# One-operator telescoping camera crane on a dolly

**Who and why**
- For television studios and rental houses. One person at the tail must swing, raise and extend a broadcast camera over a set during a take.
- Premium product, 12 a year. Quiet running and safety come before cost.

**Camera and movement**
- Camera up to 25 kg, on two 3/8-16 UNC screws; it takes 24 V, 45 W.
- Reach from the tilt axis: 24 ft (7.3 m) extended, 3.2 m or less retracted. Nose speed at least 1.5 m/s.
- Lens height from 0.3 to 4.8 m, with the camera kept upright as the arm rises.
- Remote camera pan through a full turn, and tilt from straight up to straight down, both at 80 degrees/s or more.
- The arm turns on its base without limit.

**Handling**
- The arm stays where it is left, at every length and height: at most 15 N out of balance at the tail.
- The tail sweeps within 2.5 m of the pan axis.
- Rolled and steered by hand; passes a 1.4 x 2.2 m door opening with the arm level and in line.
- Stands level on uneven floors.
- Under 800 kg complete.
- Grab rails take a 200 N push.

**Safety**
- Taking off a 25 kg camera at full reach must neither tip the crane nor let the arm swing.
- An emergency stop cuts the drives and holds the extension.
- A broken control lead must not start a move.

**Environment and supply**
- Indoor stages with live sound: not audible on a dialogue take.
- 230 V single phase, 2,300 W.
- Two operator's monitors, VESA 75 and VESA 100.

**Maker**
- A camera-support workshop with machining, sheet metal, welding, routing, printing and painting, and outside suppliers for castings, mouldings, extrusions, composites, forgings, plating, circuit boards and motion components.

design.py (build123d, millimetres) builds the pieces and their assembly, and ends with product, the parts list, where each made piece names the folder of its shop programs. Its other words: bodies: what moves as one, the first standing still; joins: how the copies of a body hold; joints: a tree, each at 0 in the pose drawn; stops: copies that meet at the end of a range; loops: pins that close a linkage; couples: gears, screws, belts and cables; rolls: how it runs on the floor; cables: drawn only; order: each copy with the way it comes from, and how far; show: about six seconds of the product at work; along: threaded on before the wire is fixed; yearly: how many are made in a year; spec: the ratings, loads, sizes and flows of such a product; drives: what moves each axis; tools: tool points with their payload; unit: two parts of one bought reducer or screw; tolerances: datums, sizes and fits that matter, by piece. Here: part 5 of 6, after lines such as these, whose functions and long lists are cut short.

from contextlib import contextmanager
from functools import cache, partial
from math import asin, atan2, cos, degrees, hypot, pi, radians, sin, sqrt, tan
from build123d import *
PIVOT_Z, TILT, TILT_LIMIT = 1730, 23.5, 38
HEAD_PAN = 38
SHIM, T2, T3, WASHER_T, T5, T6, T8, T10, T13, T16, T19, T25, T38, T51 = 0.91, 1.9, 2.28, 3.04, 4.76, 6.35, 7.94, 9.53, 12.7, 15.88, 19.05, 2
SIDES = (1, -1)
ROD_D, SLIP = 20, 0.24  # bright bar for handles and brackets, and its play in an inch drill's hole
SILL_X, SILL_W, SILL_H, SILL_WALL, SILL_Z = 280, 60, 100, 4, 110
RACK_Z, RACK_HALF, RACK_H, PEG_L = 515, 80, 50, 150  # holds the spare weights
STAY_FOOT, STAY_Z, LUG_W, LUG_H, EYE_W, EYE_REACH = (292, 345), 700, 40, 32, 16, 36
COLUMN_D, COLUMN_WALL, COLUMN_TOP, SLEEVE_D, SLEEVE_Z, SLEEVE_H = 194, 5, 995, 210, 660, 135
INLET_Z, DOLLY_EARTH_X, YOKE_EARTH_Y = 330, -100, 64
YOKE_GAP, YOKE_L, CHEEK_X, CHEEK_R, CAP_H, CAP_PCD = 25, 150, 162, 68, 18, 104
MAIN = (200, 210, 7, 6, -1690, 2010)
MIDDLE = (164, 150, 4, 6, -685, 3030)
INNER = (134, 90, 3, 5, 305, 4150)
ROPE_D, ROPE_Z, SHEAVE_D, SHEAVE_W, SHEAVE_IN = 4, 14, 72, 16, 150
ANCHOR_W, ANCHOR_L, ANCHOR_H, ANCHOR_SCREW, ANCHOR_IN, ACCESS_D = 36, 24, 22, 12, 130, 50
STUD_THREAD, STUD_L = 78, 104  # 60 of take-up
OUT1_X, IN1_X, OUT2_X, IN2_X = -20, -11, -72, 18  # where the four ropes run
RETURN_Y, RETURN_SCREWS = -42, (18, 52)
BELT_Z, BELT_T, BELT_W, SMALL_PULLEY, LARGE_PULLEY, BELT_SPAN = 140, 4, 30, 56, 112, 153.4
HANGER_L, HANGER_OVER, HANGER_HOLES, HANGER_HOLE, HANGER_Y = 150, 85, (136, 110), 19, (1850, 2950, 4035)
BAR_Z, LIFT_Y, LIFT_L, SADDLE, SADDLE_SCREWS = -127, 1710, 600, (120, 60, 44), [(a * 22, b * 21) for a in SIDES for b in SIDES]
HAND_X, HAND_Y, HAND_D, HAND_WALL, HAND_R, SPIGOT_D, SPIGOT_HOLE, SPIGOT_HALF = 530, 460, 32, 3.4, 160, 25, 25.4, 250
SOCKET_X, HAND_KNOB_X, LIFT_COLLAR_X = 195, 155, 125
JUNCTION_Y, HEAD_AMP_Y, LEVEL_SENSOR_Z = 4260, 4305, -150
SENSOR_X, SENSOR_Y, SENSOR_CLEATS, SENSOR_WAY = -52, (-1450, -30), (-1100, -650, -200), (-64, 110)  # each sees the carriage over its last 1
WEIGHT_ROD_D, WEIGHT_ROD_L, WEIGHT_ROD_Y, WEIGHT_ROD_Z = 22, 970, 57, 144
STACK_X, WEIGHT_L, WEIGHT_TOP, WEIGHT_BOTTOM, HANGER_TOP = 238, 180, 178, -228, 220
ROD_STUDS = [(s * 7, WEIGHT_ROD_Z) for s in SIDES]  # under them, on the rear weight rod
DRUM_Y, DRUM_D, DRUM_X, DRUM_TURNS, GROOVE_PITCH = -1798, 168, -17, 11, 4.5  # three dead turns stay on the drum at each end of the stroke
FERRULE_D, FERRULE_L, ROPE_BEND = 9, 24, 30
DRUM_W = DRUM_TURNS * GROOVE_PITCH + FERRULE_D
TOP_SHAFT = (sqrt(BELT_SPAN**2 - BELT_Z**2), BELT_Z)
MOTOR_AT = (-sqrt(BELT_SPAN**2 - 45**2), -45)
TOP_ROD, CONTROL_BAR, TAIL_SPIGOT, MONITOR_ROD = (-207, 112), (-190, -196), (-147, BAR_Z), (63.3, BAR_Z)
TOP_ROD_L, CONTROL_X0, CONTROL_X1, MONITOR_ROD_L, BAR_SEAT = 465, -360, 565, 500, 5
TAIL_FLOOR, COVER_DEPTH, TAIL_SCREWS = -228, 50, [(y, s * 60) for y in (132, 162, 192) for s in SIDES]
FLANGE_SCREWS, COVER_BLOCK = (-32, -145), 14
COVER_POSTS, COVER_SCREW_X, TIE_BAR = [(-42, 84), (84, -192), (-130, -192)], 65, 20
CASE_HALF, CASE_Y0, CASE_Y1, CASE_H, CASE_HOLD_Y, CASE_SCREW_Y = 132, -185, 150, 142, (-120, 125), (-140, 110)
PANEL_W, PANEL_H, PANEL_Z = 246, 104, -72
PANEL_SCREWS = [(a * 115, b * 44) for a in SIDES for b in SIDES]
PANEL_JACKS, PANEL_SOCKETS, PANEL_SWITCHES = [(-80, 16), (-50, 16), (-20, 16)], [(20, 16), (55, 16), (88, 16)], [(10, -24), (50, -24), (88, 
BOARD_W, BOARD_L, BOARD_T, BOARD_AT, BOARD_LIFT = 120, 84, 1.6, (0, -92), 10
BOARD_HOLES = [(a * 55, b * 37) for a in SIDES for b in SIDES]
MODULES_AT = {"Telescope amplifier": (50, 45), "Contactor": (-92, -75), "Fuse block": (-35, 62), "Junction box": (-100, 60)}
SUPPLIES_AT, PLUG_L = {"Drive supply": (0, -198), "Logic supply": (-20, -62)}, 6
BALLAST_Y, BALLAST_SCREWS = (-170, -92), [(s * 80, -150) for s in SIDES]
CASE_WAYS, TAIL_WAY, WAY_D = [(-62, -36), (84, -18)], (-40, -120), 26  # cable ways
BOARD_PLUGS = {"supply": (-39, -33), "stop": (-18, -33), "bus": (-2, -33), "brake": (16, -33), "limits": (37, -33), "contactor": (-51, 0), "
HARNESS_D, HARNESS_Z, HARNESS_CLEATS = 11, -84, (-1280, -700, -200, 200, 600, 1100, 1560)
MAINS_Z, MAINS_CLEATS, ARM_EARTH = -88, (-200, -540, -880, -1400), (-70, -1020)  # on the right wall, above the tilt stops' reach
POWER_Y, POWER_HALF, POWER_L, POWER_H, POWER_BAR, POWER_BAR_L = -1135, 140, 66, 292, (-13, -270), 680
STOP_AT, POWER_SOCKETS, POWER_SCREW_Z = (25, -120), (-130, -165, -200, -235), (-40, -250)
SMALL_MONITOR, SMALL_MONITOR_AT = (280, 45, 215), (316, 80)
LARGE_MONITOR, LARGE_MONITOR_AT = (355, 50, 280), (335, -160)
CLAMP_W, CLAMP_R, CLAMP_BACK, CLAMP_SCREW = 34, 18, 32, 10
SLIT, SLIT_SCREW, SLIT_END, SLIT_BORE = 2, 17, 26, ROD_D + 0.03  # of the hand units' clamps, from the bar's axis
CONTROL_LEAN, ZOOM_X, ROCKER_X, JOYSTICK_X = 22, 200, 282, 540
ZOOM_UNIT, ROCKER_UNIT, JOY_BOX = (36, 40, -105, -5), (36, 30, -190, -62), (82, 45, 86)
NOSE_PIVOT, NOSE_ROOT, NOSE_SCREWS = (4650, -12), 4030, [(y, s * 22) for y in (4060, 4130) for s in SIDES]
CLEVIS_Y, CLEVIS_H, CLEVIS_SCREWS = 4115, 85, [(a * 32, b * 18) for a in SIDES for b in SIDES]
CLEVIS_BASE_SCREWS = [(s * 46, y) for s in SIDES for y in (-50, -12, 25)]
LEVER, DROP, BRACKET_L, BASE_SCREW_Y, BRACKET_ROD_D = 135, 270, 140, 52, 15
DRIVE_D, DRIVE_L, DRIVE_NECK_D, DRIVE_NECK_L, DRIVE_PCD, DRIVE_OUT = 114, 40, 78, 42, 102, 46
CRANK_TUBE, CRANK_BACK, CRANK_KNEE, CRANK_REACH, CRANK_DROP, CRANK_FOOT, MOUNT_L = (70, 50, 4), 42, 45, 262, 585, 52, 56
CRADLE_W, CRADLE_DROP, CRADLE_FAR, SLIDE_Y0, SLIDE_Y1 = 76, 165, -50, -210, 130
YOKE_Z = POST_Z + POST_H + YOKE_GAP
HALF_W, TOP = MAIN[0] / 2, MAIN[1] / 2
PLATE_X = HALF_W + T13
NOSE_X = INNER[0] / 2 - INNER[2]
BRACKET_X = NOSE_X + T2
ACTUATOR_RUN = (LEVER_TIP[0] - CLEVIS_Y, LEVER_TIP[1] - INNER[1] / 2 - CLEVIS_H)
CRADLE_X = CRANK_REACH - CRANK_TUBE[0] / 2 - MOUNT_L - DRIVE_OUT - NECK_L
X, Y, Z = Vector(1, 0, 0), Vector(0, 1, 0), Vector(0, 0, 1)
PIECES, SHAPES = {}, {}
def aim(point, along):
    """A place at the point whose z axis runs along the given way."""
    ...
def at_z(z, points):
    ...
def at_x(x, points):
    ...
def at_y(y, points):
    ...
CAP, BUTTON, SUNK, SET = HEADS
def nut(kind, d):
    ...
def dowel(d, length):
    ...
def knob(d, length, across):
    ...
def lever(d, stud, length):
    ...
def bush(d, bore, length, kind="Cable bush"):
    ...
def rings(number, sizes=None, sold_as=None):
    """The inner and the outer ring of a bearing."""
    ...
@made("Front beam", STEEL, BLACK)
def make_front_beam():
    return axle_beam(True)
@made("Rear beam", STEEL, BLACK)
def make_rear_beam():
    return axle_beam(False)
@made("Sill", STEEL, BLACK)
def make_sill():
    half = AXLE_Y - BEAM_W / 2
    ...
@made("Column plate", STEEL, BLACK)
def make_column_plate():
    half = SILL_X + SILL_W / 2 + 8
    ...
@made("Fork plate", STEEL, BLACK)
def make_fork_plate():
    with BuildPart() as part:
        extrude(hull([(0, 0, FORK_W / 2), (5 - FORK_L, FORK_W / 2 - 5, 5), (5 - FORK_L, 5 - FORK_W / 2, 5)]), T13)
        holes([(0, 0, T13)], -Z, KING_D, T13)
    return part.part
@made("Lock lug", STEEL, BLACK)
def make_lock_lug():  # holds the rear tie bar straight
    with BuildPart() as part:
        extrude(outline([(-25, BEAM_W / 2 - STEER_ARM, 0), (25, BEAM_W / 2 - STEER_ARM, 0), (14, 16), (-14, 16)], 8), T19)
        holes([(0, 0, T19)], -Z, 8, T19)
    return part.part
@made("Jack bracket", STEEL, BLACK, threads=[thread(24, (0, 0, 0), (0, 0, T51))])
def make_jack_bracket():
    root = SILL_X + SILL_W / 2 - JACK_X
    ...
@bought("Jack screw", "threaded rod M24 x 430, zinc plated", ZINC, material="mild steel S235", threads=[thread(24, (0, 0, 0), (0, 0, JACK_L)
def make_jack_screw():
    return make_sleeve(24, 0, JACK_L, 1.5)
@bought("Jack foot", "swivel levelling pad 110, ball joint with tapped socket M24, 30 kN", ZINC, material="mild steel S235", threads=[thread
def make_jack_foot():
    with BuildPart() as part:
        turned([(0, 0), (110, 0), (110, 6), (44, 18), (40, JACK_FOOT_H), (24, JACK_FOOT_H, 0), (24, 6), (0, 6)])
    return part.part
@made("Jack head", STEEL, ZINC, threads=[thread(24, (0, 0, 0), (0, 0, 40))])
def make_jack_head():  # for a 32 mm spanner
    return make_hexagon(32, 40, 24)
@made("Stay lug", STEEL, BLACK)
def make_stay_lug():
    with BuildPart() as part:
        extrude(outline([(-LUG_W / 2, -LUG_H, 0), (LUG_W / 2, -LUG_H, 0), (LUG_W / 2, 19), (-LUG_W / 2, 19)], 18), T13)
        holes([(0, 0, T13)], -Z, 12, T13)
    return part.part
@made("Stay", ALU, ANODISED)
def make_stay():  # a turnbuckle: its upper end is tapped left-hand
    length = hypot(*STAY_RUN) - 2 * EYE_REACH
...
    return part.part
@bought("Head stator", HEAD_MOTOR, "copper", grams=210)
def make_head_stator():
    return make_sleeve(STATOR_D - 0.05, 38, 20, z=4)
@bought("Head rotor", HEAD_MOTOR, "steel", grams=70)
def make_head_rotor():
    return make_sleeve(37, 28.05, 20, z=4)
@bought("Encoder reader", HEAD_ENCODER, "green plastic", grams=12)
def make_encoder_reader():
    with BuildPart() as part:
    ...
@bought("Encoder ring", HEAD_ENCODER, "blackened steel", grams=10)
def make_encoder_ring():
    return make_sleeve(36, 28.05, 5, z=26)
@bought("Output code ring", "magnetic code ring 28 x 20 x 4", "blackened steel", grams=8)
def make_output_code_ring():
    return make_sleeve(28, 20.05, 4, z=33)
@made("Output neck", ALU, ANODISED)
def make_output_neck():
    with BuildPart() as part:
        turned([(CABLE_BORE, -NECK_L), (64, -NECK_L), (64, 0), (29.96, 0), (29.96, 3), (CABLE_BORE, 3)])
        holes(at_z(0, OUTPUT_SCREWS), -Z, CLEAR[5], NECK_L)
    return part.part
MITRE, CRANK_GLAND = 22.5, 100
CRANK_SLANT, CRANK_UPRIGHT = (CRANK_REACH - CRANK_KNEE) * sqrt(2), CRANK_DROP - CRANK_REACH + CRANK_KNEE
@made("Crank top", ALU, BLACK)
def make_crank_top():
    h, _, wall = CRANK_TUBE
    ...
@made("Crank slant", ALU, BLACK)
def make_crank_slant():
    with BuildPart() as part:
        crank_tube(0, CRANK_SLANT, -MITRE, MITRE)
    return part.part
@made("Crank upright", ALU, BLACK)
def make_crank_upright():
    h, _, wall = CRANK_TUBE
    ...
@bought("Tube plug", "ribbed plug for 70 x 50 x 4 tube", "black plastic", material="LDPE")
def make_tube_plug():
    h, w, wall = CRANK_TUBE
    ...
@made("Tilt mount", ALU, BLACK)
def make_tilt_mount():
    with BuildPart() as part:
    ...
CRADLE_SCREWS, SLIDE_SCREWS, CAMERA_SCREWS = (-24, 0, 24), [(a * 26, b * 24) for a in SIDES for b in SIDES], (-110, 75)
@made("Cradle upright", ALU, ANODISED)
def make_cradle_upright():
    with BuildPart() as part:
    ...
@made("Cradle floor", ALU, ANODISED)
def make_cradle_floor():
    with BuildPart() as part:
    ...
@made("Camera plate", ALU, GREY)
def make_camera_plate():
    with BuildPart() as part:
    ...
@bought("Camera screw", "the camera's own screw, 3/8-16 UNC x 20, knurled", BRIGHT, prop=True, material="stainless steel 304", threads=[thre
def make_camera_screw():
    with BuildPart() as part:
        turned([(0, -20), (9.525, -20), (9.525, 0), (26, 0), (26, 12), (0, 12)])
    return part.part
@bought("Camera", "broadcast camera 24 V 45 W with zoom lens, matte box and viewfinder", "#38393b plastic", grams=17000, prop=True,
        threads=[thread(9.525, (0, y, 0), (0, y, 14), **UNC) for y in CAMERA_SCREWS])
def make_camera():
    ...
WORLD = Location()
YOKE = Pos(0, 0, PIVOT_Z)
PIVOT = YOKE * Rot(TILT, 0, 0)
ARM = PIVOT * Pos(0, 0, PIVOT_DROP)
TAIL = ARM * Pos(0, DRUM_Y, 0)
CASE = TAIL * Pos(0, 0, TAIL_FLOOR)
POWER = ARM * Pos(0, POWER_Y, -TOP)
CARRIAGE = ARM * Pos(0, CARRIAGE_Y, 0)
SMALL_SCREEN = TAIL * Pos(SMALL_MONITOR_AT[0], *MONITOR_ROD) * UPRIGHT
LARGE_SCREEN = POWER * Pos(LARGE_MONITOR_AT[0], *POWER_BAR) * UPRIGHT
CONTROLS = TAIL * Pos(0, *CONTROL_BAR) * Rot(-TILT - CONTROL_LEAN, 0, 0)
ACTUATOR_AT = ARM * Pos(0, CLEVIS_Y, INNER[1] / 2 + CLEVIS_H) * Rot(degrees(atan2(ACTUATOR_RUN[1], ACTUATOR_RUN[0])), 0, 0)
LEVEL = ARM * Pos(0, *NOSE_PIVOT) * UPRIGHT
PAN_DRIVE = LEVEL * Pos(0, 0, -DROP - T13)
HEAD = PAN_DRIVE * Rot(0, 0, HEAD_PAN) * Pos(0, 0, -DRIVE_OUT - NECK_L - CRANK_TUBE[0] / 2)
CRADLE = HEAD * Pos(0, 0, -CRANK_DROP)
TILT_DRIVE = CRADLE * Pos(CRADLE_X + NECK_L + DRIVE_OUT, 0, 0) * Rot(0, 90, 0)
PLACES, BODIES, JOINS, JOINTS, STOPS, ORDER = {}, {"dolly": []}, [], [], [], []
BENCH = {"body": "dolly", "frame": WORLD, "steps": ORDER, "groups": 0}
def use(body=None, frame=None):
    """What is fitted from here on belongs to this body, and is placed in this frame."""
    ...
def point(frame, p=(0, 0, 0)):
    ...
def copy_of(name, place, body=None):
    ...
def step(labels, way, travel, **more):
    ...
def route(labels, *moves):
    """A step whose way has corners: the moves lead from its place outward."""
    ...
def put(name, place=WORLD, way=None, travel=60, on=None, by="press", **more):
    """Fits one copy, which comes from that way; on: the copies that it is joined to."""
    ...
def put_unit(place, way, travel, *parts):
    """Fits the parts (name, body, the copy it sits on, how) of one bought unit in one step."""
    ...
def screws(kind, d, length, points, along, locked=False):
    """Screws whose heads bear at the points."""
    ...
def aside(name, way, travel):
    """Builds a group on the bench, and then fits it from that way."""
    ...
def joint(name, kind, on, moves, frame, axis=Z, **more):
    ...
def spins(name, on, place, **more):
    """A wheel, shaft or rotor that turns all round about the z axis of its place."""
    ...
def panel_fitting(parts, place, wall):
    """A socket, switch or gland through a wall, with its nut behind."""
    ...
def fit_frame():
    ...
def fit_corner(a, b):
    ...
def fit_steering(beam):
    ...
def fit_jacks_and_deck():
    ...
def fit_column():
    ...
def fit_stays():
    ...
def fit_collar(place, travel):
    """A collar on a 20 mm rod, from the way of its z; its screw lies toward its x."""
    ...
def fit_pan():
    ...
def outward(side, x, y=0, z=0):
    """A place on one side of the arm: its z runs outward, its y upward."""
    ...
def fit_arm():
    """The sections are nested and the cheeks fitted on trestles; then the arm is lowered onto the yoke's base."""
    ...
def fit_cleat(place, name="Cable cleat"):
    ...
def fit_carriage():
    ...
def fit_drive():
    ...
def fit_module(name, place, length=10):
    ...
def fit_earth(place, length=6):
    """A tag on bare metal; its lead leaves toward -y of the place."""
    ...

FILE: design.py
def fit_electronics():
    use("main section", CASE)
    with aside("case top", -Z, 70):
        top = put("Case top")
        for p in at_z(0, CASE_WAYS):
            put(bush(WAY_D, 22, 12), Pos(*p), Z, 15, top)
        put("Tail trim weight", WORLD, Z, 10)
        screws(CAP, 8, 50, at_z(T38, BALLAST_SCREWS), -Z)
    screws(CAP, 6, 25, [(s * (HALF_W + T13 / 2), y, -T13) for s in SIDES for y in CASE_HOLD_Y], Z)
    for name, (x, y) in MODULES_AT.items():
        fit_module(name, aim((x, y, -T13), -Z))
    posts = [(BOARD_AT[0] + x, BOARD_AT[1] + y) for x, y in BOARD_HOLES]
    for p in at_z(-T13, posts):
        put(standoff(3, 5.5, BOARD_LIFT, 6), aim(p, -Z), -Z, 10)
    put("Control board", aim((*BOARD_AT, -T13 - BOARD_LIFT), -Z), -Z, 15)
    screws(BUTTON, 3, 6, at_z(-T13 - BOARD_LIFT - BOARD_T, posts), Z)
    with aside("case tray", -Z, CASE_H):
        tray_ = put("Case tray")
        for x, z in PANEL_SCREWS:
            put("Clinch nut", aim((x, CASE_REAR + T3, PANEL_Z + z), Y), Y, 10, tray_)
        for parts, points in ((HARNESS_SOCKET, HARNESS_SOCKETS), (GLAND, CASE_GLANDS), (SOCKET, [ENCODER_SOCKET])):
            for p in at_y(CASE_FRONT, points):
                panel_fitting(parts, aim(p, Y), T3)
        with aside("panel", -Y, 25):
            put("Connector panel", aim((0, CASE_REAR, PANEL_Z), -Y))
            for parts, points in ((JACK, PANEL_JACKS), (SOCKET, PANEL_SOCKETS), (SWITCH, PANEL_SWITCHES)):
                for x, z in points:
                    panel_fitting(parts, aim((x, CASE_REAR - T3, PANEL_Z + z), -Y), T3)
        screws(BUTTON, 4, 8, [(x, CASE_REAR - T3, PANEL_Z + z) for x, z in PANEL_SCREWS], Y)
    for s in SIDES:
        screws(BUTTON, 5, 10, [(s * CASE_OUT, y, -T13 / 2) for y in CASE_SCREW_Y], -s * X)
    use(frame=POWER)
    put("Power case top", WORLD, -Z, 20)
    screws(CAP, 5, 18, at_z(-T13, SADDLE_SCREWS), Z, locked=True)
    for s, name in zip(SIDES, ("Socket side", "Plain side")):
        put(name, Pos(s * POWER_POST, 0, 0), -Z, 20)
    screws(CAP, 6, 25, at_z(0, POWER_TOP_SCREWS), -Z)
    for z in POWER_SOCKETS:
        panel_fitting(SOCKET, aim((POWER_HALF, -18, z), X), T13)
    with aside("supplies", Y, 60):
        put("Power case back", Pos(0, POWER_L / 2, 0))
        for name, (x, z) in SUPPLIES_AT.items():
            fit_module(name, aim((x, POWER_L / 2, z), -Y) * Rot(0, 0, 90), 6)
        on_back = lambda stud, y, way: aim((EARTH_STUDS[stud][0], y, EARTH_STUDS[stud][1]), way)
        fit_earth(on_back("supply", POWER_L / 2, -Y))
        fit_earth(on_back("cover", POWER_L / 2, -Y))
        fit_earth(on_back("arm", POWER_L / 2 + T5, Y) * Rot(0, 0, 180))
        for parts, (x, z) in ((GLAND, MAINS_GLAND), (BREAKER, BREAKER_AT)):
            panel_fitting(parts, aim((x, POWER_L / 2 + T5, z), Y), T5)
    screws(BUTTON, 4, 12, at_y(POWER_L / 2 + T5, POWER_SKIN_SCREWS), -Y)
    with aside("power cover", -Y, 90):
        put("Power case cover")
        panel_fitting(("Stop button", "Panel nut M22"), aim((STOP_AT[0], -POWER_L / 2 - T2, STOP_AT[1]), -Y), T2)
        for p in at_y(-POWER_L / 2 - T2, SUPPLY_GLANDS):
            panel_fitting(GLAND, aim(p, -Y), T2)
        stud = aim((COVER_EARTH[0], -POWER_L / 2, COVER_EARTH[1]), Y)
        screws(BUTTON, 4, 8, at_y(-POWER_L / 2 - T2, [COVER_EARTH]), Y, locked=True)
        put("Earth tag", stud, Y, 10)
        put(nut("ISO4032", 4), stud * Pos(0, 0, 1.5), Y, 10)
    screws(BUTTON, 4, 8, at_y(-POWER_L / 2 - T2, POWER_SKIN_SCREWS), Y)
    put("Large monitor rod", aim((-POWER_HALF, *POWER_BAR), X), X, 300)
    screws(SET, 6, 10, [(-POWER_POST, POWER_BAR[0], POWER_BAR[1] - ROD_D / 2 - 10)], Z)
    put(knob(6, 22, 28), aim((POWER_POST, POWER_BAR[0], POWER_BAR[1] - ROD_D / 2 - 22), -Z), -Z, 25)
    use(frame=ARM)
    for place in [Plane((-HALF_W, y, HARNESS_Z), x_dir=Z, z_dir=-X) for y in HARNESS_CLEATS] + [Plane((HALF_W, y, MAINS_Z), x_dir=Z, z_dir=X) for y in MAINS_CLEATS]:
        fit_cleat(place)
    fit_earth(aim((*ARM_EARTH, -TOP), -Z) * Rot(0, 0, 180))


def fit_covers():
    use("main section", TAIL)
    skin = PLATE_X + COVER_DEPTH + T2
    for s, name in zip(SIDES, ("Right cover", "Left cover")):
        for p in at_x(s * PLATE_X, COVER_POSTS):
            put(standoff(5, 8, COVER_DEPTH, 8), aim(p, s * X), s * X, 12)
        for y, z in BLOCK_SCREWS:
            put("Cover block", Pos(s * (PLATE_X + COVER_BLOCK / 2), y, z - COVER_BLOCK), s * X, 10)
        screws(CAP, 4, 25, at_x(s * (PLATE_X + COVER_BLOCK), BLOCK_SCREWS), -s * X, locked=True)
        put(name, Plane((s * skin, 0, 0), x_dir=-s * Y, z_dir=-s * X).location, s * X, 60)
        screws(BUTTON, 5, 10, at_x(s * skin, COVER_POSTS), -s * X)
        screws(BUTTON, 4, 8, [(s * (PLATE_X + COVER_BLOCK / 2), FLANGE_Y, z) for z in FLANGE_SCREWS], Y)
    put("Small monitor rod", aim((-PLATE_X, *MONITOR_ROD), X), X, 290)
    screws(SET, 6, 10, [(x, MONITOR_ROD[0] - ROD_D / 2 - 10, BAR_Z) for x in ROD_CLAMPS], Y)
    for s in SIDES:
        put("Spigot collar", aim((s * (HALF_W - 8.2) + 8, *TAIL_SPIGOT), -X) * Rot(0, 0, 180), (0, -2, -1), 120)
    put("Handrail spigot", Pos(0, *TAIL_SPIGOT), X, 430)
    screws(SET, 8, 10, [(s * (HALF_W - 8.2), TAIL_SPIGOT[0] - SPIGOT_D / 2 - 10, TAIL_SPIGOT[1]) for s in SIDES], Y)
    put("Middle cover", WORLD, (0, -1, 1), 80)
    for p, way in COVER_SEATS:
        screws(BUTTON, 5, 10, [(s * COVER_SCREW_X, p.X, p.Y) for s in SIDES], (0, way.X, way.Y))
    put("Top rod", aim((-TOP_ROD_L / 2, *TOP_ROD), X), X, 360)
    put("Control bar", aim((CONTROL_X0, *CONTROL_BAR), X), X, 540)
    for (y, z), _ in ROD_LOCKS:
        for s in SIDES:
            stud = 22 + BAR_SEAT * (s > 0 and (y, z) == CONTROL_BAR)
            put(knob(6, stud, 28), aim((s * (HALF_W + T13 / 2), y - ROD_D / 2 - 22, z), -Y), -Y, stud + 3)


def fit_handrails():
    use("main section", ARM)
    for name, y, bar, place, d in (("Lift bar saddle", LIFT_Y, "Lift bar", aim((-LIFT_L / 2, LIFT_Y, BAR_Z), X), ROD_D), ("Handrail saddle", HAND_Y, "Handrail spigot", Pos(0, HAND_Y, BAR_Z), SPIGOT_D)):
        put(name, Pos(0, y, -TOP), -Z, 15)
        screws(CAP, 6, 30, [(a, y + b, -TOP - 24) for a, b in SADDLE_SCREWS], Z)
        put(bar, place, X, 380)
        screws(SET, 8, 10, [(0, y, BAR_Z - d / 2 - 10)], Z)
    for s in SIDES:
        fit_collar(outward(s, LIFT_COLLAR_X, LIFT_Y, BAR_Z) * Rot(0, 0, -90), LIFT_L / 2)
        with aside("handrail", s * X, 200):
            put("Handrail", Pos(0, 0, BAR_Z) * Rot(0, 90 - 90 * s, 0))
            put("Handrail socket", Plane((s * SOCKET_X, HAND_PATH[0][1], BAR_Z), x_dir=-s * Y, z_dir=s * X).location, -s * X, 70)
        screws(BUTTON, 8, 30, [(s * SOCKET_X, HAND_PATH[0][1], BAR_Z + 25)], -Z)
        put(knob(8, 22, 46), aim((s * HAND_KNOB_X, HAND_Y, BAR_Z - HAND_D / 2), -Z), -Z, 25)


def fit_mount(name, clamps, clamp="Bar clamp"):
    """A plate on its bar clamps."""
    put(name, Pos(0, CLAMP_BACK, 0))
    labels = [put(clamp, Pos(x, 0, 0), -Y, 10) for x in clamps]
    screws(SUNK, 5, 16, [(x, CLAMP_BACK + T5, s * CLAMP_SCREW) for x in clamps for s in SIDES], -Y)
    return labels

def fit_monitors():
    lock = -ROD_D / 2 - 10
    use("main section", SMALL_SCREEN * Rot(0, 0, 180))
    with aside("small monitor", -X, 135):
        fit_mount("Small monitor plate", SMALL_CLAMPS)
        put("Small monitor", Pos(0, CLAMP_BACK + T5, SMALL_MONITOR_AT[1]) * Rot(0, 0, 180), Y, 10)
        screws(CAP, 4, 12, at_y(CLAMP_BACK, SMALL_VESA), Y)
    screws(SET, 6, 10, [(x, lock, 0) for x in SMALL_CLAMPS], Y)
    use(frame=LARGE_SCREEN)
    with aside("large monitor", X, 390):
        fit_mount("Large monitor plate", LARGE_CLAMPS)
        put("Large monitor", Pos(0, CLAMP_BACK, LARGE_MONITOR_AT[1]), -Y, 70)
        screws(CAP, 4, 12, at_y(CLAMP_BACK + T5, LARGE_VESA), -Y)
    screws(SET, 6, 10, [(x, lock, 0) for x in LARGE_CLAMPS], Y)
    fit_collar(outward(1, LARGE_CLAMPS[1] + CLAMP_W / 2 + 6) * Rot(0, 0, 180), 30)


def fit_controls():
    for name, x, (_, _, bottom, rocker) in (("Zoom grip", ZOOM_X, ZOOM_UNIT), ("Telescope grip", ROCKER_X, ROCKER_UNIT)):
        use(frame=CONTROLS * Pos(x, 0, 0))
        with aside("hand unit", X, CONTROL_X1 - x + 25):
            grip = put(name)
            put("Rocker", aim((0, UNIT_FACE, rocker), -Y), -Y, 15)
            screws(BUTTON, 3, 6, [(0, UNIT_FACE - 2, rocker + s * ROCKER_SCREW) for s in SIDES], Y)
            put("Lead gland" if name == "Zoom grip" else bush(11, 9.4, 6), aim((0, UNIT_FACE + 17, bottom), -Z), -Z, 12, grip)
        put(lever(6, 30, 63), Pos(0, SLIT_SCREW, 16) * Rot(0, 0, 180), Z, 35)
        JOINS.append([grip, "Control bar-1", "clamp"])
    use(frame=CONTROLS * Pos(JOYSTICK_X, 0, 0))
    with aside("joystick", X, 50):
        clamp, = fit_mount("Joystick plate", [0], "Joystick clamp")
        box = put("Joystick box", Pos(12, CLAMP_BACK, JOY_Z), -Y, 60)
        put(bush(6, 3.1, 6, "Strain relief"), aim((12 - JOY_BOX[0] / 2, CLAMP_BACK - 24, JOY_Z), -X), -X, 10, box)
        screws(BUTTON, 4, 12, at_y(CLAMP_BACK + T5, JOY_SCREWS), -Y)
        put("Joystick", aim((12, CLAMP_BACK - JOY_BOX[1], JOY_Z), -Y), -Y, 30)
        screws(BUTTON, 3, 6, [(12 + s * 20, CLAMP_BACK - JOY_BOX[1] - 3, JOY_Z) for s in SIDES], Y)
    put(lever(6, 30, 63), aim((0, -SLIT_SCREW, -CLAMP_R), -Z) * Rot(0, 0, 180), -Z, 35)
    JOINS.append([clamp, "Control bar-1", "clamp"])


def fit_nose():
    use("inner section", ARM)
    inner, outer = rings("6002")
    put("Clevis base", Pos(0, CLEVIS_Y, INNER[1] / 2), Z, 15)
    screws(CAP, 5, 18, [(x, CLEVIS_Y + y, INNER[1] / 2 + T13) for x, y in CLEVIS_BASE_SCREWS], -Z, locked=True)
    put("Actuator clevis", Pos(0, CLEVIS_Y, INNER[1] / 2 + T13), Z, 15)
    screws(CAP, 6, 20, [(x, CLEVIS_Y + y, INNER[1] / 2 + T13 + 11) for x, y in CLEVIS_SCREWS], -Z)
    with aside("nose", Y, 130):
        use("levelling bracket")
        put("Levelling shaft", aim((0, *NOSE_PIVOT), X))
        put("Levelling sleeve", aim((9 - NOSE_X, *NOSE_PIVOT), X), -X, 130)
        use("inner section")
        for s, name in zip(SIDES, ("Right nose plate", "Left nose plate")):
            with aside("nose plate", s * X, 25):
                plate = put(name, Pos(s * NOSE_X, *NOSE_PIVOT))
                put_unit(outward(s, NOSE_X - 9, *NOSE_PIVOT), s * X, 15, (inner, "levelling bracket"), (outer, "inner section", plate, "press"))
                if s < 0:
                    fit_module("Head amplifier", Plane((T13 - NOSE_X, HEAD_AMP_Y, 0), x_dir=-Z, z_dir=X).location)
    for s in SIDES:
        screws(BUTTON, 6, 12, at_x(s * INNER[0] / 2, NOSE_SCREWS), -s * X, locked=True)
    fit_module("Junction box", Plane((-NOSE_X, JUNCTION_Y, 0), x_dir=Z, z_dir=-X).location)
    use("levelling bracket", LEVEL)
    for s in SIDES:
        put("Levelling washer", outward(s, NOSE_X), s * X, 10)
    use("actuator", ACTUATOR_AT)
    length = hypot(*ACTUATOR_RUN)
    step([copy_of("Actuator case", WORLD), copy_of("Actuator rod", Pos(0, length, 0), "actuator rod")], Z, 50)
    use("inner section")
    put(dowel(10, 40), aim((-20, 0, 0), X), X, 45, "Actuator clevis-1")
    use("levelling bracket", LEVEL)
    put("Lever rod", aim((0, 0, LEVER), X), X, 80)
    for s in SIDES:
        put("Lever sleeve", outward(s, EYE_W / 2 + 0.1, 0, LEVER), s * X, 65)
        with aside("bracket plate", s * X, 10):
            put("Bracket plate", Pos(BRACKET_X if s > 0 else -BRACKET_X - T8, 0, 0))
            if s < 0:
                fit_module("Inclinometer", Plane((-BRACKET_X, 0, LEVEL_SENSOR_Z), x_dir=Z, z_dir=X).location)
        screws(CAP, 8, 25, [(s * (BRACKET_X + T8), 0, z) for z in (0, LEVER)], -s * X)
    put("Head mount", Pos(0, 0, -DROP - T13), -Z, 20)
    for s in SIDES:
        screws(CAP, 6, 20, [(s * (BRACKET_X + T8), b * BASE_SCREW_Y, -DROP - T13 / 2) for b in SIDES], -s * X)
    joint("levelling", "hinge", "inner section", "levelling bracket", LEVEL, X, range=[TILT - TILT_LIMIT, TILT + TILT_LIMIT])
    joint("actuator swing", "hinge", "inner section", "actuator", ACTUATOR_AT, X)
    joint("actuator rod", "slide", "actuator", "actuator rod", ACTUATOR_AT * Pos(0, 380, 0), Y)


def fit_head_drive(name, fixed, frame, turn, limit):
    """Housing, strain wave reducer, frameless motor, encoder and lid."""
    use(fixed, frame)
    rotor = spins(name + " rotor", fixed, WORLD)
    with aside("head drive", -Z, 60):
        housing = put("Drive housing")
        _, output, wave = step([copy_of("Reducer case", WORLD), copy_of("Reducer output", Rot(0, 0, turn), name), copy_of("Wave generator", WORLD, rotor)], -Z, 85)
        screws(CAP, 4, 18, at_z(-22, REDUCER_SCREWS), Z, locked=True)
        put_unit(WORLD, Z, 45, ("Head stator", fixed, housing, "glue"), ("Head rotor", rotor, wave, "glue"))
        put_unit(WORLD, Z, 20, ("Encoder reader", fixed, housing, "glue"), ("Encoder ring", rotor, wave, "glue"))
        put_unit(WORLD, Z, 12, ("Output code ring", name, output, "glue"))
        lid = put("Drive lid", Pos(0, 0, DRIVE_NECK_L), Z, 10)
        if name == "head pan":  # the camera's lead turns in it
            put(bush(CABLE_BORE, 13, 6, "Split cable bush"), Pos(0, 0, LID_TOP), Z, 10, lid)
        put("Drive socket", Pos(*LEAD_AT, LID_TOP), Z, 10)
        screws(BUTTON, 3, 8, at_z(LID_TOP, LID_SCREWS), -Z)
    screws(CAP, 5, 50, at_z(-DRIVE_L, DRIVE_SCREWS), Z, locked=True)
    use(name)
    put("Output neck", Rot(0, 0, turn) * Pos(0, 0, -DRIVE_OUT), -Z, 30)
    joint(name, "hinge", fixed, name, frame * Pos(0, 0, -30), range=limit)


def fit_head():
    h, _, wall = CRANK_TUBE
    fit_head_drive("head pan", "levelling bracket", PAN_DRIVE, HEAD_PAN, [-180, 180])
    use("head pan", HEAD)
    upright = Pos(CRANK_REACH, 0, CRANK_KNEE - CRANK_REACH) * Rot(0, 90, 0)
    with aside("crank", -Z, 20):
        top = put("Crank top")
        slant = put("Crank slant", Pos(CRANK_KNEE, 0, 0) * Rot(0, 45, 0), X, 20, top, "weld")  # TIG
        foot = put("Crank upright", upright, -Z, 20, slant, "weld")
        put("Tilt mount", HEAD.inverse() * TILT_DRIVE, -X, 20, foot, "weld")
    screws(CAP, 5, 30, at_z(h / 2 - wall, OUTPUT_SCREWS), Z, locked=True)
    BENCH["steps"][-1]["travel"] = h + 30
    put("Tube plug", aim((-CRANK_BACK, 0, 0), -X), -X, 15, top)
    gland = aim((CRANK_REACH + h / 2, 0, CRANK_GLAND - CRANK_DROP), X)
    put(GLAND[0], gland, X, 15)
    route([copy_of(GLAND[1], gland * Pos(0, 0, -wall - 3))], -X * 12, -Z * (CRANK_GLAND + CRANK_FOOT + 20))
    put("Tube plug", upright * aim((CRANK_UPRIGHT + CRANK_FOOT, 0, 0), X), -Z, 15, foot)
    fit_head_drive("head tilt", "head pan", TILT_DRIVE, 0, [-90, 90])
    use("head tilt", CRADLE)
    put("Cradle upright", Pos(CRADLE_X, 0, 0), -X, 15)
    screws(CAP, 5, 35, at_x(CRADLE_X - T13, OUTPUT_SCREWS), X)
    put("Cradle floor", Pos(0, 0, -CRADLE_DROP), -X, 15)
    screws(CAP, 6, 25, [(CRADLE_X, y, -CRADLE_DROP - T13 / 2) for y in CRADLE_SCREWS], -X)
    put("Camera plate", Pos(0, 0, -CRADLE_DROP), Z, 15)
    screws(CAP, 6, 20, at_z(-CRADLE_DROP - T13, SLIDE_SCREWS), Z)
    put("Camera", Pos(0, 0, T10 - CRADLE_DROP), Z, 30)
    for y in CAMERA_SCREWS:
        put("Camera screw", aim((0, y, -CRADLE_DROP), -Z), -Z, 24)


def fit_weights():
    use("carriage", CARRIAGE)
    rods, end = [b * WEIGHT_ROD_Y for b in SIDES], WEIGHT_ROD_L / 2
    for y in rods:
        put("Weight rod", aim((-end, y, WEIGHT_ROD_Z), X), X, end + 140)
    screws(SET, 8, 16, [(a * 100, y, WEIGHT_ROD_Z + WEIGHT_ROD_D / 2 + 16) for a in SIDES for y in rods], -Z)
    screws(CAP, 6, 40, at_y(-WEIGHT_ROD_Y - WEIGHT_ROD_D / 2 - 40, ROD_STUDS), Y)
    for s in SIDES:
        x = STACK_X - 16
        for name, t in (("Weight collar", 16), ("Hanger weight", T51), *[("Trim weight", T16)] * 3, ("Fine weight", T6), *[("Main weight", T38)] * 2, ("Weight collar", 16)):
            if name == "Weight collar":
                for y in rods:
                    put(name, outward(s, x, y, WEIGHT_ROD_Z) * Rot(0, 0, -90), s * X, end - x + 5)
                kind, length = (CAP, 30) if x > STACK_X else (SET, 16)
                screws(kind, 8, length, [(s * (x + 8), y, WEIGHT_ROD_Z - WEIGHT_ROD_D / 2 - length) for y in rods], Z)
            else:
                put(name, outward(s, x, 0, WEIGHT_ROD_Z), s * X, end - x + 5)
            x += t


def fit_spare_weights():
    """What a camera of up to 25 kg needs beyond the weights on the arm: plates for the carriage, discs and collars for the top rod."""
    use("dolly", Pos(0, 0, RACK_Z))
    y, end = COLUMN_D / 2 + T13, COLUMN_D / 2 + PEG_L + 5
    hang = lambda x, play: Plane((x, y, -play), x_dir=-X, z_dir=Y).location
    for name, t in [("Trim weight", T16)] * 2 + [("Fine weight", T6)] + [("Thin weight", WASHER_T)] * 2:
        put(name, hang(0, (WEIGHT_ROD_D + 0.5 - ROD_D) / 2), Y, end - y, ["Rack peg-1", "Rack peg-2"], "rests")
        y += t
    for x, discs in ((WEIGHT_ROD_Y, []), (-WEIGHT_ROD_Y, [("Tail disc", T19)] * 3 + [("Thin disc", T6)] * 2 + [("Trim disc", WASHER_T)] * 2)):
        for name, t in discs:
            put(name, hang(x, 0.25), Y, end - y)
            y += t
        fit_collar(hang(x, 0) * Rot(0, 0, 90), end - y)


FRONT_BEAM = fit_frame()
WHEELS = [fit_corner(a, b) for a in SIDES for b in SIDES]
fit_steering(FRONT_BEAM)
fit_column()
fit_jacks_and_deck()
fit_stays()
fit_pan()
fit_arm()
fit_carriage()
FIRST_BELT, SECOND_BELT, THIRD_BELT = fit_drive()
fit_electronics()
fit_covers()
fit_monitors()
fit_nose()
fit_head()
fit_weights()
fit_spare_weights()
fit_handrails()
fit_controls()

def copies(name):
    return [place * SHAPES[name]() for place in PLACES[name]]


CABLES = []
STIFFNESS = 3.6  # bend radius, in diameters


def on(body, frame, *corners):
    """Corners (x, y, z) of a cable's way that move with a body; a fourth number is the radius there."""
    return [(body, Vector(point(frame, c[:3])), c[3:]) for c in corners]


def cable(d, *runs, finish="black rubber"):
    """A cable along its corners, each of them rounded."""
    corners = [c for run in runs for c in run]
    legs = [b[1] - a[1] for a, b in zip(corners, corners[1:])]
    ways = [leg.normalized() for leg in legs]
    turns = [0, *[tan(radians(a.get_angle(b)) / 2) for a, b in zip(ways, ways[1:])], 0]
    wanted = [turn * (own[0] if own else STIFFNESS * d) for turn, (_, _, own) in zip(turns, corners)]
    room = [min(1, leg.length / max(a + b, 1e-6)) for leg, a, b in zip(legs, wanted, wanted[1:])]
    through = [(corners[0][0], corners[0][1], ways[0])]
    for k, (body, p, _) in enumerate(corners[1:-1], 1):
        reach = wanted[k] * min(room[k - 1], room[k])
        through += [(body, p - ways[k - 1] * reach, ways[k - 1]), (body, p + ways[k] * reach, ways[k])]
    through.append((corners[-1][0], corners[-1][1], ways[-1]))
    kept = [b for a, b in zip([None, *through], through) if not a or (b[1] - a[1]).length > 0.5]
    CABLES.append({"d": d, "finish": finish, "through": [[body, [round(v, 2) for v in p], [round(v, 4) for v in way]] for body, p, way in kept]})


main, middle, inner = (partial(on, name + " section", ARM) for name in ("main", "middle", "inner"))
tail, case, power, controls = (partial(on, "main section", frame) for frame in (TAIL, CASE, POWER, CONTROLS))


def wound(face, quarters):
    """A rope from its ferrule in one face of the drum, through the curved slot, and along the groove."""
    r, x = DRUM_D / 2, DRUM_X + face * (DRUM_W - FERRULE_D) / 2
    corner = lambda k: (x - face * GROOVE_PITCH * k / 4, r * sqrt(2) * cos(radians(90 * k)), -face * r * sqrt(2) * sin(radians(90 * k)), r)
    return on("drum", TAIL, (x, FERRULE_AT, face * ROPE_BEND), (x, r, face * ROPE_BEND, ROPE_BEND), *[corner(k + 0.5) for k in range(quarters)])


def lay_ropes():  # pre-stretched 7 x 19; studs and ferrules are swaged on beforehand and go in with their ropes
    r, stud = SHEAVE_D / 2, STUD_L
    first, second = MIDDLE[1] / 2 + ROPE_Z, INNER[1] / 2 + ROPE_Z
    turn = lambda section, x, z: [(x + k * SHEAVE_D, section[5] - SHEAVE_IN + r, z, r) for k in (0, 1)]
    rope = partial(cable, ROPE_D, finish="steel")
    rope(wound(1, 19), main(*turn(MAIN, OUT1_X, first)), middle((OUT1_X + SHEAVE_D, MIDDLE[4] + ANCHOR_IN + stud, first)))
    rope(wound(-1, 23), middle((IN1_X, MIDDLE[4] + ANCHOR_IN - stud, -first)))
    rope(main((OUT2_X, MAIN[4] - T13 / 2 + stud, second)), middle(*turn(MIDDLE, OUT2_X, second)), inner((OUT2_X + SHEAVE_D, INNER[4] + ANCHOR_IN + stud, second)))
    rope(main((IN2_X, MAIN[5] - ANCHOR_IN - stud, ROPE_Z + MAIN[3] - TOP)), middle(*[(IN2_X, MIDDLE[4] + RETURN_Y - r, s * r - RETURN_Z, r) for s in (-1, 1)]),
         inner((IN2_X, INNER[4] + ANCHOR_IN - stud, ROPE_Z + INNER[3] - INNER[1] / 2)))


def plug(name, level, aside=0):
    """Up from the loom, at that level under the case's top, to a plug of the board."""
    x, y = BOARD_AT[0] + BOARD_PLUGS[name][0] + aside, BOARD_AT[1] - BOARD_PLUGS[name][1]
    return case((x, y, level), (x, y, -T13 - BOARD_LIFT - 6))


def lead(module, port, reach=0, body="main section", copy=0):
    """Out of a module's socket, and straight on for this reach."""
    at, way = socket_on(module, port)
    return on(body, PLACES[module][copy], *[tuple(at + way * k) for k in dict.fromkeys((0, reach))])


def earth(*runs):
    cable(3, *runs, finish="#7ba428 rubber")


def lay_mains():
    """It crosses the tilt axis in a rolling loop beside the arm, and stays on the arm's side wall past the tilt stops."""
    (gx, gz), (bx, bz), inlet, breaker, base = MAINS_GLAND, BREAKER_AT, 14 - COLUMN_D / 2, POWER_L / 2 + T5 - 30, YOKE_Z + T25 - PIVOT_Z
    (cleat_y, cleat_z), cheek, wall, z = MAINS_CLEAT, CHEEK_X - 6, HALF_W + 6, MAINS_Z - 4
    cable(9, on("dolly", WORLD, (inlet, 0, INLET_Z), (0, 0, INLET_Z, 60), (0, 0, YOKE_Z + T25 - 70)))
    cable(9, on("yoke", YOKE, (0, 0, base + 12), (0, 0, base + 70), (cheek, -60, base + 70), (cheek, -60, cleat_z), (cheek, cleat_y + 50, cleat_z, 60), (135, 170, cleat_z + 20, 70)),
          main((118, 150, z - 8, 60), (wall, 0, z - 3, 200), (wall, MAINS_CLEATS[0] + 50, z, 200), (wall, MAINS_CLEATS[2] - 40, z, 60), (wall, POWER_Y + 150, gz - TOP, 60), (gx, POWER_Y + 90, gz - TOP, 60)),
          power((gx, breaker - 29, gz, 27.5), (bx, breaker - 29, bz, 27.5), (bx, breaker, bz)))
    cable(9, power((bx, 15, bz - 10)), lead("Drive supply", "mains"))
    cable(5, lead("Drive supply", "loop"), power((73, 15, -62, 15)), lead("Logic supply", "mains"))
    tag_z, back, (sx, sz), (cx, cz), (ax, az) = SILL_Z - T16 - 2.5, POWER_L / 2 - 2.5, *EARTH_STUDS.values()
    earth(on("dolly", WORLD, (inlet, 0, INLET_Z - 7), (-60, 0, INLET_Z - 7), (-60, 0, tag_z), (DOLLY_EARTH_X + 14, 0, tag_z)))
    earth(on("yoke", Pos(0, 0, YOKE_Z + T25), (0, 10, 8.5), (0, 33, 8.5), (0, 44, 2.5), (0, YOKE_EARTH_Y - 14, 2.5)))
    earth(power((sx, back, -140.5), (sx, back, sz - 14)))
    earth(power((cx, back, cz - 14), (cx, back, -133), (cx, -20, -133), (cx, -back, -170), (COVER_EARTH[0], -back, -170), (COVER_EARTH[0], -back, COVER_EARTH[1] + 14)))
    earth(power((ax, back + T5 + 5, az - 14), (ax, back + T5 + 5, az - 32), (ax, 70, az - 32), (ax, 70, -2.5)), main((ARM_EARTH[0], ARM_EARTH[1] - 14, -TOP - 2.5)))


def lay_supplies():
    ((fx, fz), (sx, sz)), (feed, (cx, cz)) = SUPPLY_GLANDS, CASE_GLANDS
    cable(11.5, lead("Drive supply", "out"), power((fx, 12, fz, 36), (fx, -160, fz, 120)), case((feed[0], 290, feed[1], 120), (feed[0], -83, feed[1], 36)), lead("Contactor", "in"))
    between = lambda dx, dz: power((sx + dx, -160, sz + dz, 120)) + case((cx + dx, 290, cz + dz, 120))
    cable(6, lead("Logic supply", "out"), between(-2.8, 0), case((cx - 2.8, 40, cz, 19)), lead("Fuse block", "24 V"))
    cable(3, power((STOP_AT[0], -8, STOP_AT[1] + 10), (STOP_AT[0], -8, sz - 2.5), (sx + 3, -8, sz - 2.5)), between(3, -2.5), case((cx + 3, 0, cz - 2.5)), plug("stop", cz - 2.5))
    back, (jx, jz) = POWER_HALF - 17, PANEL_JACKS[2]
    cable(3, power((back, -23, POWER_SOCKETS[0]), (70, -28, POWER_SOCKETS[0]), (30, -25, sz + 2.5), (12, -10, sz + 2.5), (sx + 3, -10, sz + 2.5)), between(3, 2.5),
          case((cx + 3, 10, cz + 2.5), (-28, -40, cz + 2.5), (-28, -110, -80), (jx + 3, CASE_REAR + 36, PANEL_Z + jz), (jx + 3, CASE_REAR - T3 + 14, PANEL_Z + jz)))
    cable(3, lead("Logic supply", "monitors", 21), power((70, -18, POWER_SOCKETS[0] + 3), (back, -18, POWER_SOCKETS[0] + 3)))
    for a, b in zip(POWER_SOCKETS, POWER_SOCKETS[1:]):
        cable(3, power((back, -18, a - 3), (back - 14, -18, a - 3), (back - 14, -18, b + 3), (back, -18, b + 3)))
    for z, frame, run in ((POWER_SOCKETS[0], SMALL_SCREEN, [(-125, 60, 45), (-125, -CLAMP_BACK - T5, 45)]), (POWER_SOCKETS[3], LARGE_SCREEN, [(-130, 75, 20), (-130, 75, -200), (-130, CLAMP_BACK, -200)])):
        along = power((125, -170, -25, 80), (125, -400, -15, 80)) if frame is SMALL_SCREEN else []
        cable(5, power((POWER_HALF + 8, -18, z), (POWER_HALF + 45, -18, z)), along, on("main section", frame, *run))


def lay_tail():
    (lx, ly), (rx, ry), rear, front = *CASE_WAYS, CASE_REAR - T3, CASE_FRONT - 14
    amp, fuses, box = (partial(lead, name) for name in ("Telescope amplifier", "Fuse block", "Junction box"))

    def from_servo(port, dx, dy, level):
        x, y, z = HALF_W - GEARBOX_L + SERVO_SOCKETS[port][0], MOTOR_AT[0] + 40, MOTOR_AT[1] + SERVO_SOCKET_Y
        return tail((x, y, z), (x, y + 42, z), (lx + dx, ly + dy, -185, 60)) + case((lx + dx, ly + dy, level))

    cable(10, from_servo("motor", -4, -3, -70), amp("motor", 25)[::-1], finish="#d86a10 rubber")
    cable(6, from_servo("encoder", 5, -5, -91), amp("encoder", 25)[::-1], finish="#3f8a3c rubber")
    cable(4, from_servo("brake", 7, 2, -46), case((0, ly + 2, -46)), plug("brake", -46))
    for k, y in enumerate(SENSOR_Y):
        x, way = SENSOR_X - CLEATS["Lead clip"][1] + 1.6 - 3.2 * k, (lx + 2 - 5 * k, ly + 7)
        out = [(SENSOR_X - 3, y - 20, TOP + 3.5), (SENSOR_X - 3, y - 35, TOP + 3.5), (x, y - 70, TOP + 1.7)]
        cable(3, main(*out, (x, MAIN[4] + 40, TOP + 1.7), (x, MAIN[4] + 10, SENSOR_WAY[1]), (x, MAIN[4] - 45, SENSOR_WAY[1])), tail((x, 50, -100), (*way, -150)), case((*way, -56), (10, way[1], -56)), plug("limits", -56, -5 + 5 * k))
    gap = PLATE_X + 3.5
    cable(4, tail((gap, TOP_SHAFT[0], BELT_Z - 29), (gap, TOP_SHAFT[0], -70, 40), (gap, *TAIL_WAY, 12.5), (rx, *TAIL_WAY, 12.5), (rx, ry, -190, 40)), case((rx, ry, -62), (rx, -45, -62)), plug("limits", -62, 5))
    cable(10, lead("Contactor", "out"), case((-100, 30, -54.7, 32)), fuses("48 V"))
    cable(10, fuses("telescope"), amp("supply"))
    (cx, cz), (px, pz), (ex, ez) = *HARNESS_SOCKETS, ENCODER_SOCKET
    cable(8, fuses("head"), case((px - 4, front, pz + 0.3)))
    cable(3, amp("bus out", 20), case((5, 122, pz), (px + 6, 122, pz), (px + 6, front, pz)))
    cable(3, amp("bus in", 18), plug("bus", -45.7))
    cable(4, fuses("board"), plug("supply", -50.7))
    cable(4, fuses("camera"), box("supply"))
    cable(3, box("lens", 20), case((-85, 0, -100), (-85, -107, -100)), plug("lens", -100))
    (jx, jz), side = PANEL_JACKS[0], -120
    cable(3, box("video", 20), case((side, -20, PANEL_Z + jz), (side, -125, PANEL_Z + jz), (jx - 2, -158, PANEL_Z + jz), (jx - 2, rear + 14, PANEL_Z + jz)))
    cable(8, box("trunk"), case((cx, front, cz + 0.3)))
    cable(3, lead("Contactor", "coil"), plug("contactor", -45.7))
    cable(4, case((ex, CASE_FRONT - 17, ez), (ex, -92, ez)), plug("tilt", ez))
    wall, z = HALF_W + 6, MAINS_Z + 6
    cable(4, on("main section", PIVOT, (SECTOR_X + 3, -60, 0), (SECTOR_X + 3, -85, 0)), main((wall, MAINS_CLEATS[0] + 45, z, 30), (wall, MAINS_CLEATS[-1] - 40, z, 60), (wall, -1510, -200, 60)), case((ex, 240, ez, 40), (ex, CASE_FRONT + 8, ez)))
    for name, fittings, behind in (("controls", PANEL_SOCKETS, 17), ("switches", PANEL_SWITCHES, 14)):
        for k, (x, z) in enumerate(fittings):
            cable(3, case((x, rear + behind, PANEL_Z + z), (x, rear + 34, PANEL_Z + z)), plug(name, PANEL_Z + z, 4 * k - 4))
    for (a, z), (b, _) in zip(PANEL_JACKS, PANEL_JACKS[1:]):
        cable(3, case((a + 3, rear + 14, PANEL_Z + z), (a + 3, rear + 28, PANEL_Z + z), (b - 3, rear + 28, PANEL_Z + z), (b - 3, rear + 14, PANEL_Z + z)))


def lay_controls():
    hole, back = UNIT_FACE + 17, UNIT_FACE + 14
    socket = lambda k: case((PANEL_SOCKETS[k][0], CASE_REAR - 40, PANEL_Z + PANEL_SOCKETS[k][1]), (PANEL_SOCKETS[k][0], CASE_REAR - T3 - 8, PANEL_Z + PANEL_SOCKETS[k][1]))
    rocker = lambda x, unit: [(x, back, unit[3] - 5), (x, back, unit[3] - 15, 60), (x, hole, unit[3] - 35, 60)]
    cable(4, controls(*rocker(ZOOM_X, ZOOM_UNIT), (ZOOM_X, hole, -200, 40), (ROCKER_X - 2.2, hole, -210), *rocker(ROCKER_X - 2.2, ROCKER_UNIT)[::-1]))
    cable(4, controls(*rocker(ROCKER_X + 2.2, ROCKER_UNIT), (ROCKER_X + 2.2, hole, -208), (ROCKER_X + 2.2, 14, -208), (ROCKER_X + 2.2, 14, -60), (ZOOM_X - 50, 14, -60, 40)), socket(2))
    cable(3, controls((JOYSTICK_X - 3, 8, JOY_Z), (JOYSTICK_X - 50, 8, JOY_Z), (JOYSTICK_X - 50, 16, -14), (ROCKER_X + 50, 16, -14, 40), (ROCKER_X + 10, 14, -50, 40), (ZOOM_X - 50, 14, -50, 40)), socket(1))


def lay_harness():
    """The camera's cable and the head's, plugged at both ends, with a hanging loop for each stage's travel."""
    ends = (lead("Junction box", "harness", 100, "inner section", 1), lead("Head amplifier", "harness", 100, "inner section"))
    for k, ((gx, gz), hole, end) in enumerate(zip(HARNESS_SOCKETS, HANGER_HOLES, ends)):
        x1, x2, x3 = (HANGER_L - HANGER_OVER - section[0] / 2 - hole for section in (MAIN, MIDDLE, INNER))
        (y1, y2, y3), wall, z, apart = HANGER_Y, -HALF_W - HARNESS_D / 2 - 0.2, HARNESS_Z + (HARNESS_D + 0.4) * (0.5 - k), 14 * k
        under_trunnion = [(wall, y, z - dip, 150) for y, dip in ((-160, 0), (-50, 15), (50, 15), (160, 0))]
        cable(HARNESS_D, case((gx, CASE_FRONT + 18, gz), (gx, 260, gz, 90)),
              main((wall, HARNESS_CLEATS[0] - 150, z - 80, 90), (wall, HARNESS_CLEATS[0] - 70, z, 90), *under_trunnion, (wall, y1 - 190 + apart, z, 70), (wall - 4, y1 - 120 + apart, TOP + 64 - apart / 2, 40),
                   (x1, y1, TOP + 64 - apart / 2, 36), (x1, y1, 40, 120), (x1, 1450 + apart, -540, 200), (x1, 1800, -730 + apart, 260)),
              middle((x2 - 10, 2180 - apart, -600, 300), (x2, 2420, 40 - apart, 300), (x2, 2700, 190 - apart, 200), (x2, y2, 170 - apart, 60), (x2, y2, 10, 120), (x2, 2370 + 3 * apart, -420, 70)),
              inner((x3, 3220, -630 + apart, 300), (x3, 3520 + apart, -20 - apart, 300), (x3, y3 - 120, 10 - apart, 100), (x3, y3 - 76, 105 - apart / 2, 36), (x3, y3, 105 - apart / 2, 36), (x3, y3, -40, 120),
                    (x3, 3890 + apart, -380, 90), (x3, 4200, -600 + apart, 60)), end[::-1])


def lay_head():
    amp, bracket = partial(lead, "Head amplifier", body="inner section"), partial(on, "levelling bracket", PAN_DRIVE)
    for port, ((x, y, z), d) in ACTUATOR_SOCKETS.items():
        cable(d, amp(port, 34), on("actuator", ACTUATOR_AT, (x, y, z - 34), (x, y, z)))
    cable(3, amp("level", 60), on("levelling bracket", LEVEL, (-35, -100, -80), (-40, -40, -50, 20)), lead("Inclinometer", "lead", 50, "levelling bracket")[::-1])
    to_pan = lambda start, k, x, y: start + bracket((x - 30, -150, 110 - 8 * k, 50), (x - 10, y - 50, LID_TOP + 180, 22), (x, y, LID_TOP + 150, 22))
    crank = lambda x, drop: on("head pan", HEAD, (x, 0, 45), (x, 0, 0), (CRANK_KNEE + x, 0, 0), (CRANK_REACH + x, 0, CRANK_KNEE - CRANK_REACH, 40), (CRANK_REACH + x, 0, drop))
    turned_by = lambda x: tuple((Rot(0, 0, HEAD_PAN) * Pos(x, 0)).position)[:2]
    cable(6, to_pan(amp("pan", 100), 0, *LEAD_AT), bracket((*LEAD_AT, LID_TOP + 8)))
    cable(6, to_pan(amp("tilt", 80), 1, *turned_by(-3.5)), crank(-3.5, -CRANK_DROP - LEAD_AT[0]), on("head pan", TILT_DRIVE, (*LEAD_AT, LID_TOP + 8)))
    cable(6, to_pan(lead("Junction box", "video", 90, "inner section", 1), 2, *turned_by(3.5)), crank(3.5, CRANK_GLAND - CRANK_DROP), on("head pan", CRADLE, (410, 0, CRANK_GLAND, 70), (430, -40, -60, 120)),
          on("head tilt", CRADLE, (150, -150, -175, 250), (-40, -270, -130, 90), (-115, -150, 20, 60), (-115, -100, 40, 25), (-62, -100, 40)))
    for body, frame in (("levelling bracket", PAN_DRIVE), ("head pan", TILT_DRIVE)):
        for d, at, end in ((4, MOTOR_LEAD, 24), (2.5, ENCODER_LEAD, 30)):
            cable(d, on(body, frame, (*at, LID_TOP - 7), (*at, end)))


lay_ropes()
lay_mains()
lay_supplies()
lay_tail()
lay_controls()
lay_harness()
lay_head()


if __name__ == "__main__":
    assembly = Compound(children=[
        *copies("Rear beam"),  # Rear beam
        *copies("Sill"),  # Sill
        *copies("Front beam"),  # Front beam
        *copies("Column plate"),  # Column plate
        *copies("Lock lug"),  # Lock lug
        *copies("Fork plate"),  # Fork plate
        *copies("Jack bracket"),  # Jack bracket
        *copies("Stay lug"),  # Stay lug
        *copies("Knuckle"),  # Knuckle
        *copies("Dowel 8x24"),  # Dowel 8x24
        *copies("Steering arm"),  # Steering arm
        *copies("Flanged bush"),  # Flanged bush
        *copies("Stub axle"),  # Stub axle
        *copies("Dowel 6x50"),  # Dowel 6x50
        *copies("Front kingpin"),  # Front kingpin
        *copies("Washer M16"),  # Washer M16
        *copies("Lock nut M16"),  # Lock nut M16
        *copies("Wheel hub"),  # Wheel hub
        *copies("Bearing 6205 inner ring"),  # Bearing 6205 inner ring
        *copies("Bearing 6205 outer ring"),  # Bearing 6205 outer ring
        *copies("Hub spacer"),  # Hub spacer
        *copies("Washer M20"),  # Washer M20
        *copies("Lock nut M20"),  # Lock nut M20
        *copies("Tyre"),  # Tyre
        *copies("Rim"),  # Rim
        *copies("Cap screw M8x20"),  # Cap screw M8x20
        *copies("Rear kingpin"),  # Rear kingpin
        *copies("Steering spindle"),  # Steering spindle
        *copies("Post collar"),  # Post collar
        *copies("Set screw M8x10"),  # Set screw M8x10
        *copies("Dowel 6x24"),  # Dowel 6x24
        *copies("Pitman arm"),  # Pitman arm
        *copies("Dowel 6x40"),  # Dowel 6x40
        *copies("Steering post"),  # Steering post
        *copies("Steering handle"),  # Steering handle
        *copies("Handle plug"),  # Handle plug
        *copies("Tie bar"),  # Tie bar
        *copies("Shoulder screw"),  # Shoulder screw
        *copies("Column tube"),  # Column tube
        *copies("Stay sleeve"),  # Stay sleeve
        *copies("Column foot"),  # Column foot
        *copies("Column ring"),  # Column ring
        *copies("Weight rack"),  # Weight rack
        *copies("Rack peg"),  # Rack peg
        *copies("Cap screw M12x30"),  # Cap screw M12x30
        *copies("Mains inlet"),  # Mains inlet
        *copies("Earth tag"),  # Earth tag
        *copies("Cap screw M4x10, thread lock"),  # Cap screw M4x10, thread lock
        *copies("Jack screw"),  # Jack screw
        *copies("Jack head"),  # Jack head
        *copies("Jack foot"),  # Jack foot
        *copies("Deck"),  # Deck
        *copies("Button screw M4x12, thread lock"),  # Button screw M4x12, thread lock
        *copies("Stay"),  # Stay
        *copies("Right-hand rod end"),  # Right-hand rod end
        *copies("Nut M12"),  # Nut M12
        *copies("Left-hand rod end"),  # Left-hand rod end
        *copies("Left-hand nut M12"),  # Left-hand nut M12
        *copies("Pan housing"),  # Pan housing
        *copies("Bearing 32012 inner ring"),  # Bearing 32012 inner ring
        *copies("Bearing 32012 outer ring"),  # Bearing 32012 outer ring
        *copies("Pan spindle"),  # Pan spindle
        *copies("Spindle nut"),  # Spindle nut
        *copies("Flared collar"),  # Flared collar
        *copies("Cap screw M8x60"),  # Cap screw M8x60
        *copies("Cap screw M10x35"),  # Cap screw M10x35
        *copies("Pan brake collar"),  # Pan brake collar
        *copies("Pan brake lining"),  # Pan brake lining
        *copies("Cap screw M8x30"),  # Cap screw M8x30
        *copies("Clamping lever M8"),  # Clamping lever M8
        *copies("Yoke base"),  # Yoke base
        *copies("Slip ring case"),  # Slip ring case
        *copies("Slip ring rotor"),  # Slip ring rotor
        *copies("Cap screw M4x12"),  # Cap screw M4x12
        *copies("Main section"),  # Main section
        *copies("Roller track"),  # Roller track
        *copies("Access plug"),  # Access plug
        *copies("Inside anchor"),  # Inside anchor
        *copies("Rope stud"),  # Rope stud
        *copies("Nut M6"),  # Nut M6
        *copies("Lock nut M6"),  # Lock nut M6
        *copies("Countersunk screw M5x16"),  # Countersunk screw M5x16
        *copies("Sheave"),  # Sheave
        *copies("Bearing 6203 inner ring"),  # Bearing 6203 inner ring
        *copies("Bearing 6203 outer ring"),  # Bearing 6203 outer ring
        *copies("Sheave pin"),  # Sheave pin
        *copies("Sheave spacer"),  # Sheave spacer
        *copies("Rope keeper"),  # Rope keeper
        *copies("Countersunk screw M8x25, thread lock"),  # Countersunk screw M8x25, thread lock
        *copies("Guide shim"),  # Guide shim
        *copies("Mouth block"),  # Mouth block
        *copies("Guide roller"),  # Guide roller
        *copies("Roller pin"),  # Roller pin
        *copies("Mouth pad"),  # Mouth pad
        *copies("Set screw M5x8, thread lock"),  # Set screw M5x8, thread lock
        *copies("Countersunk screw M4x16"),  # Countersunk screw M4x16
        *copies("Roller shim"),  # Roller shim
        *copies("Roller"),  # Roller
        *copies("Needle bearing"),  # Needle bearing
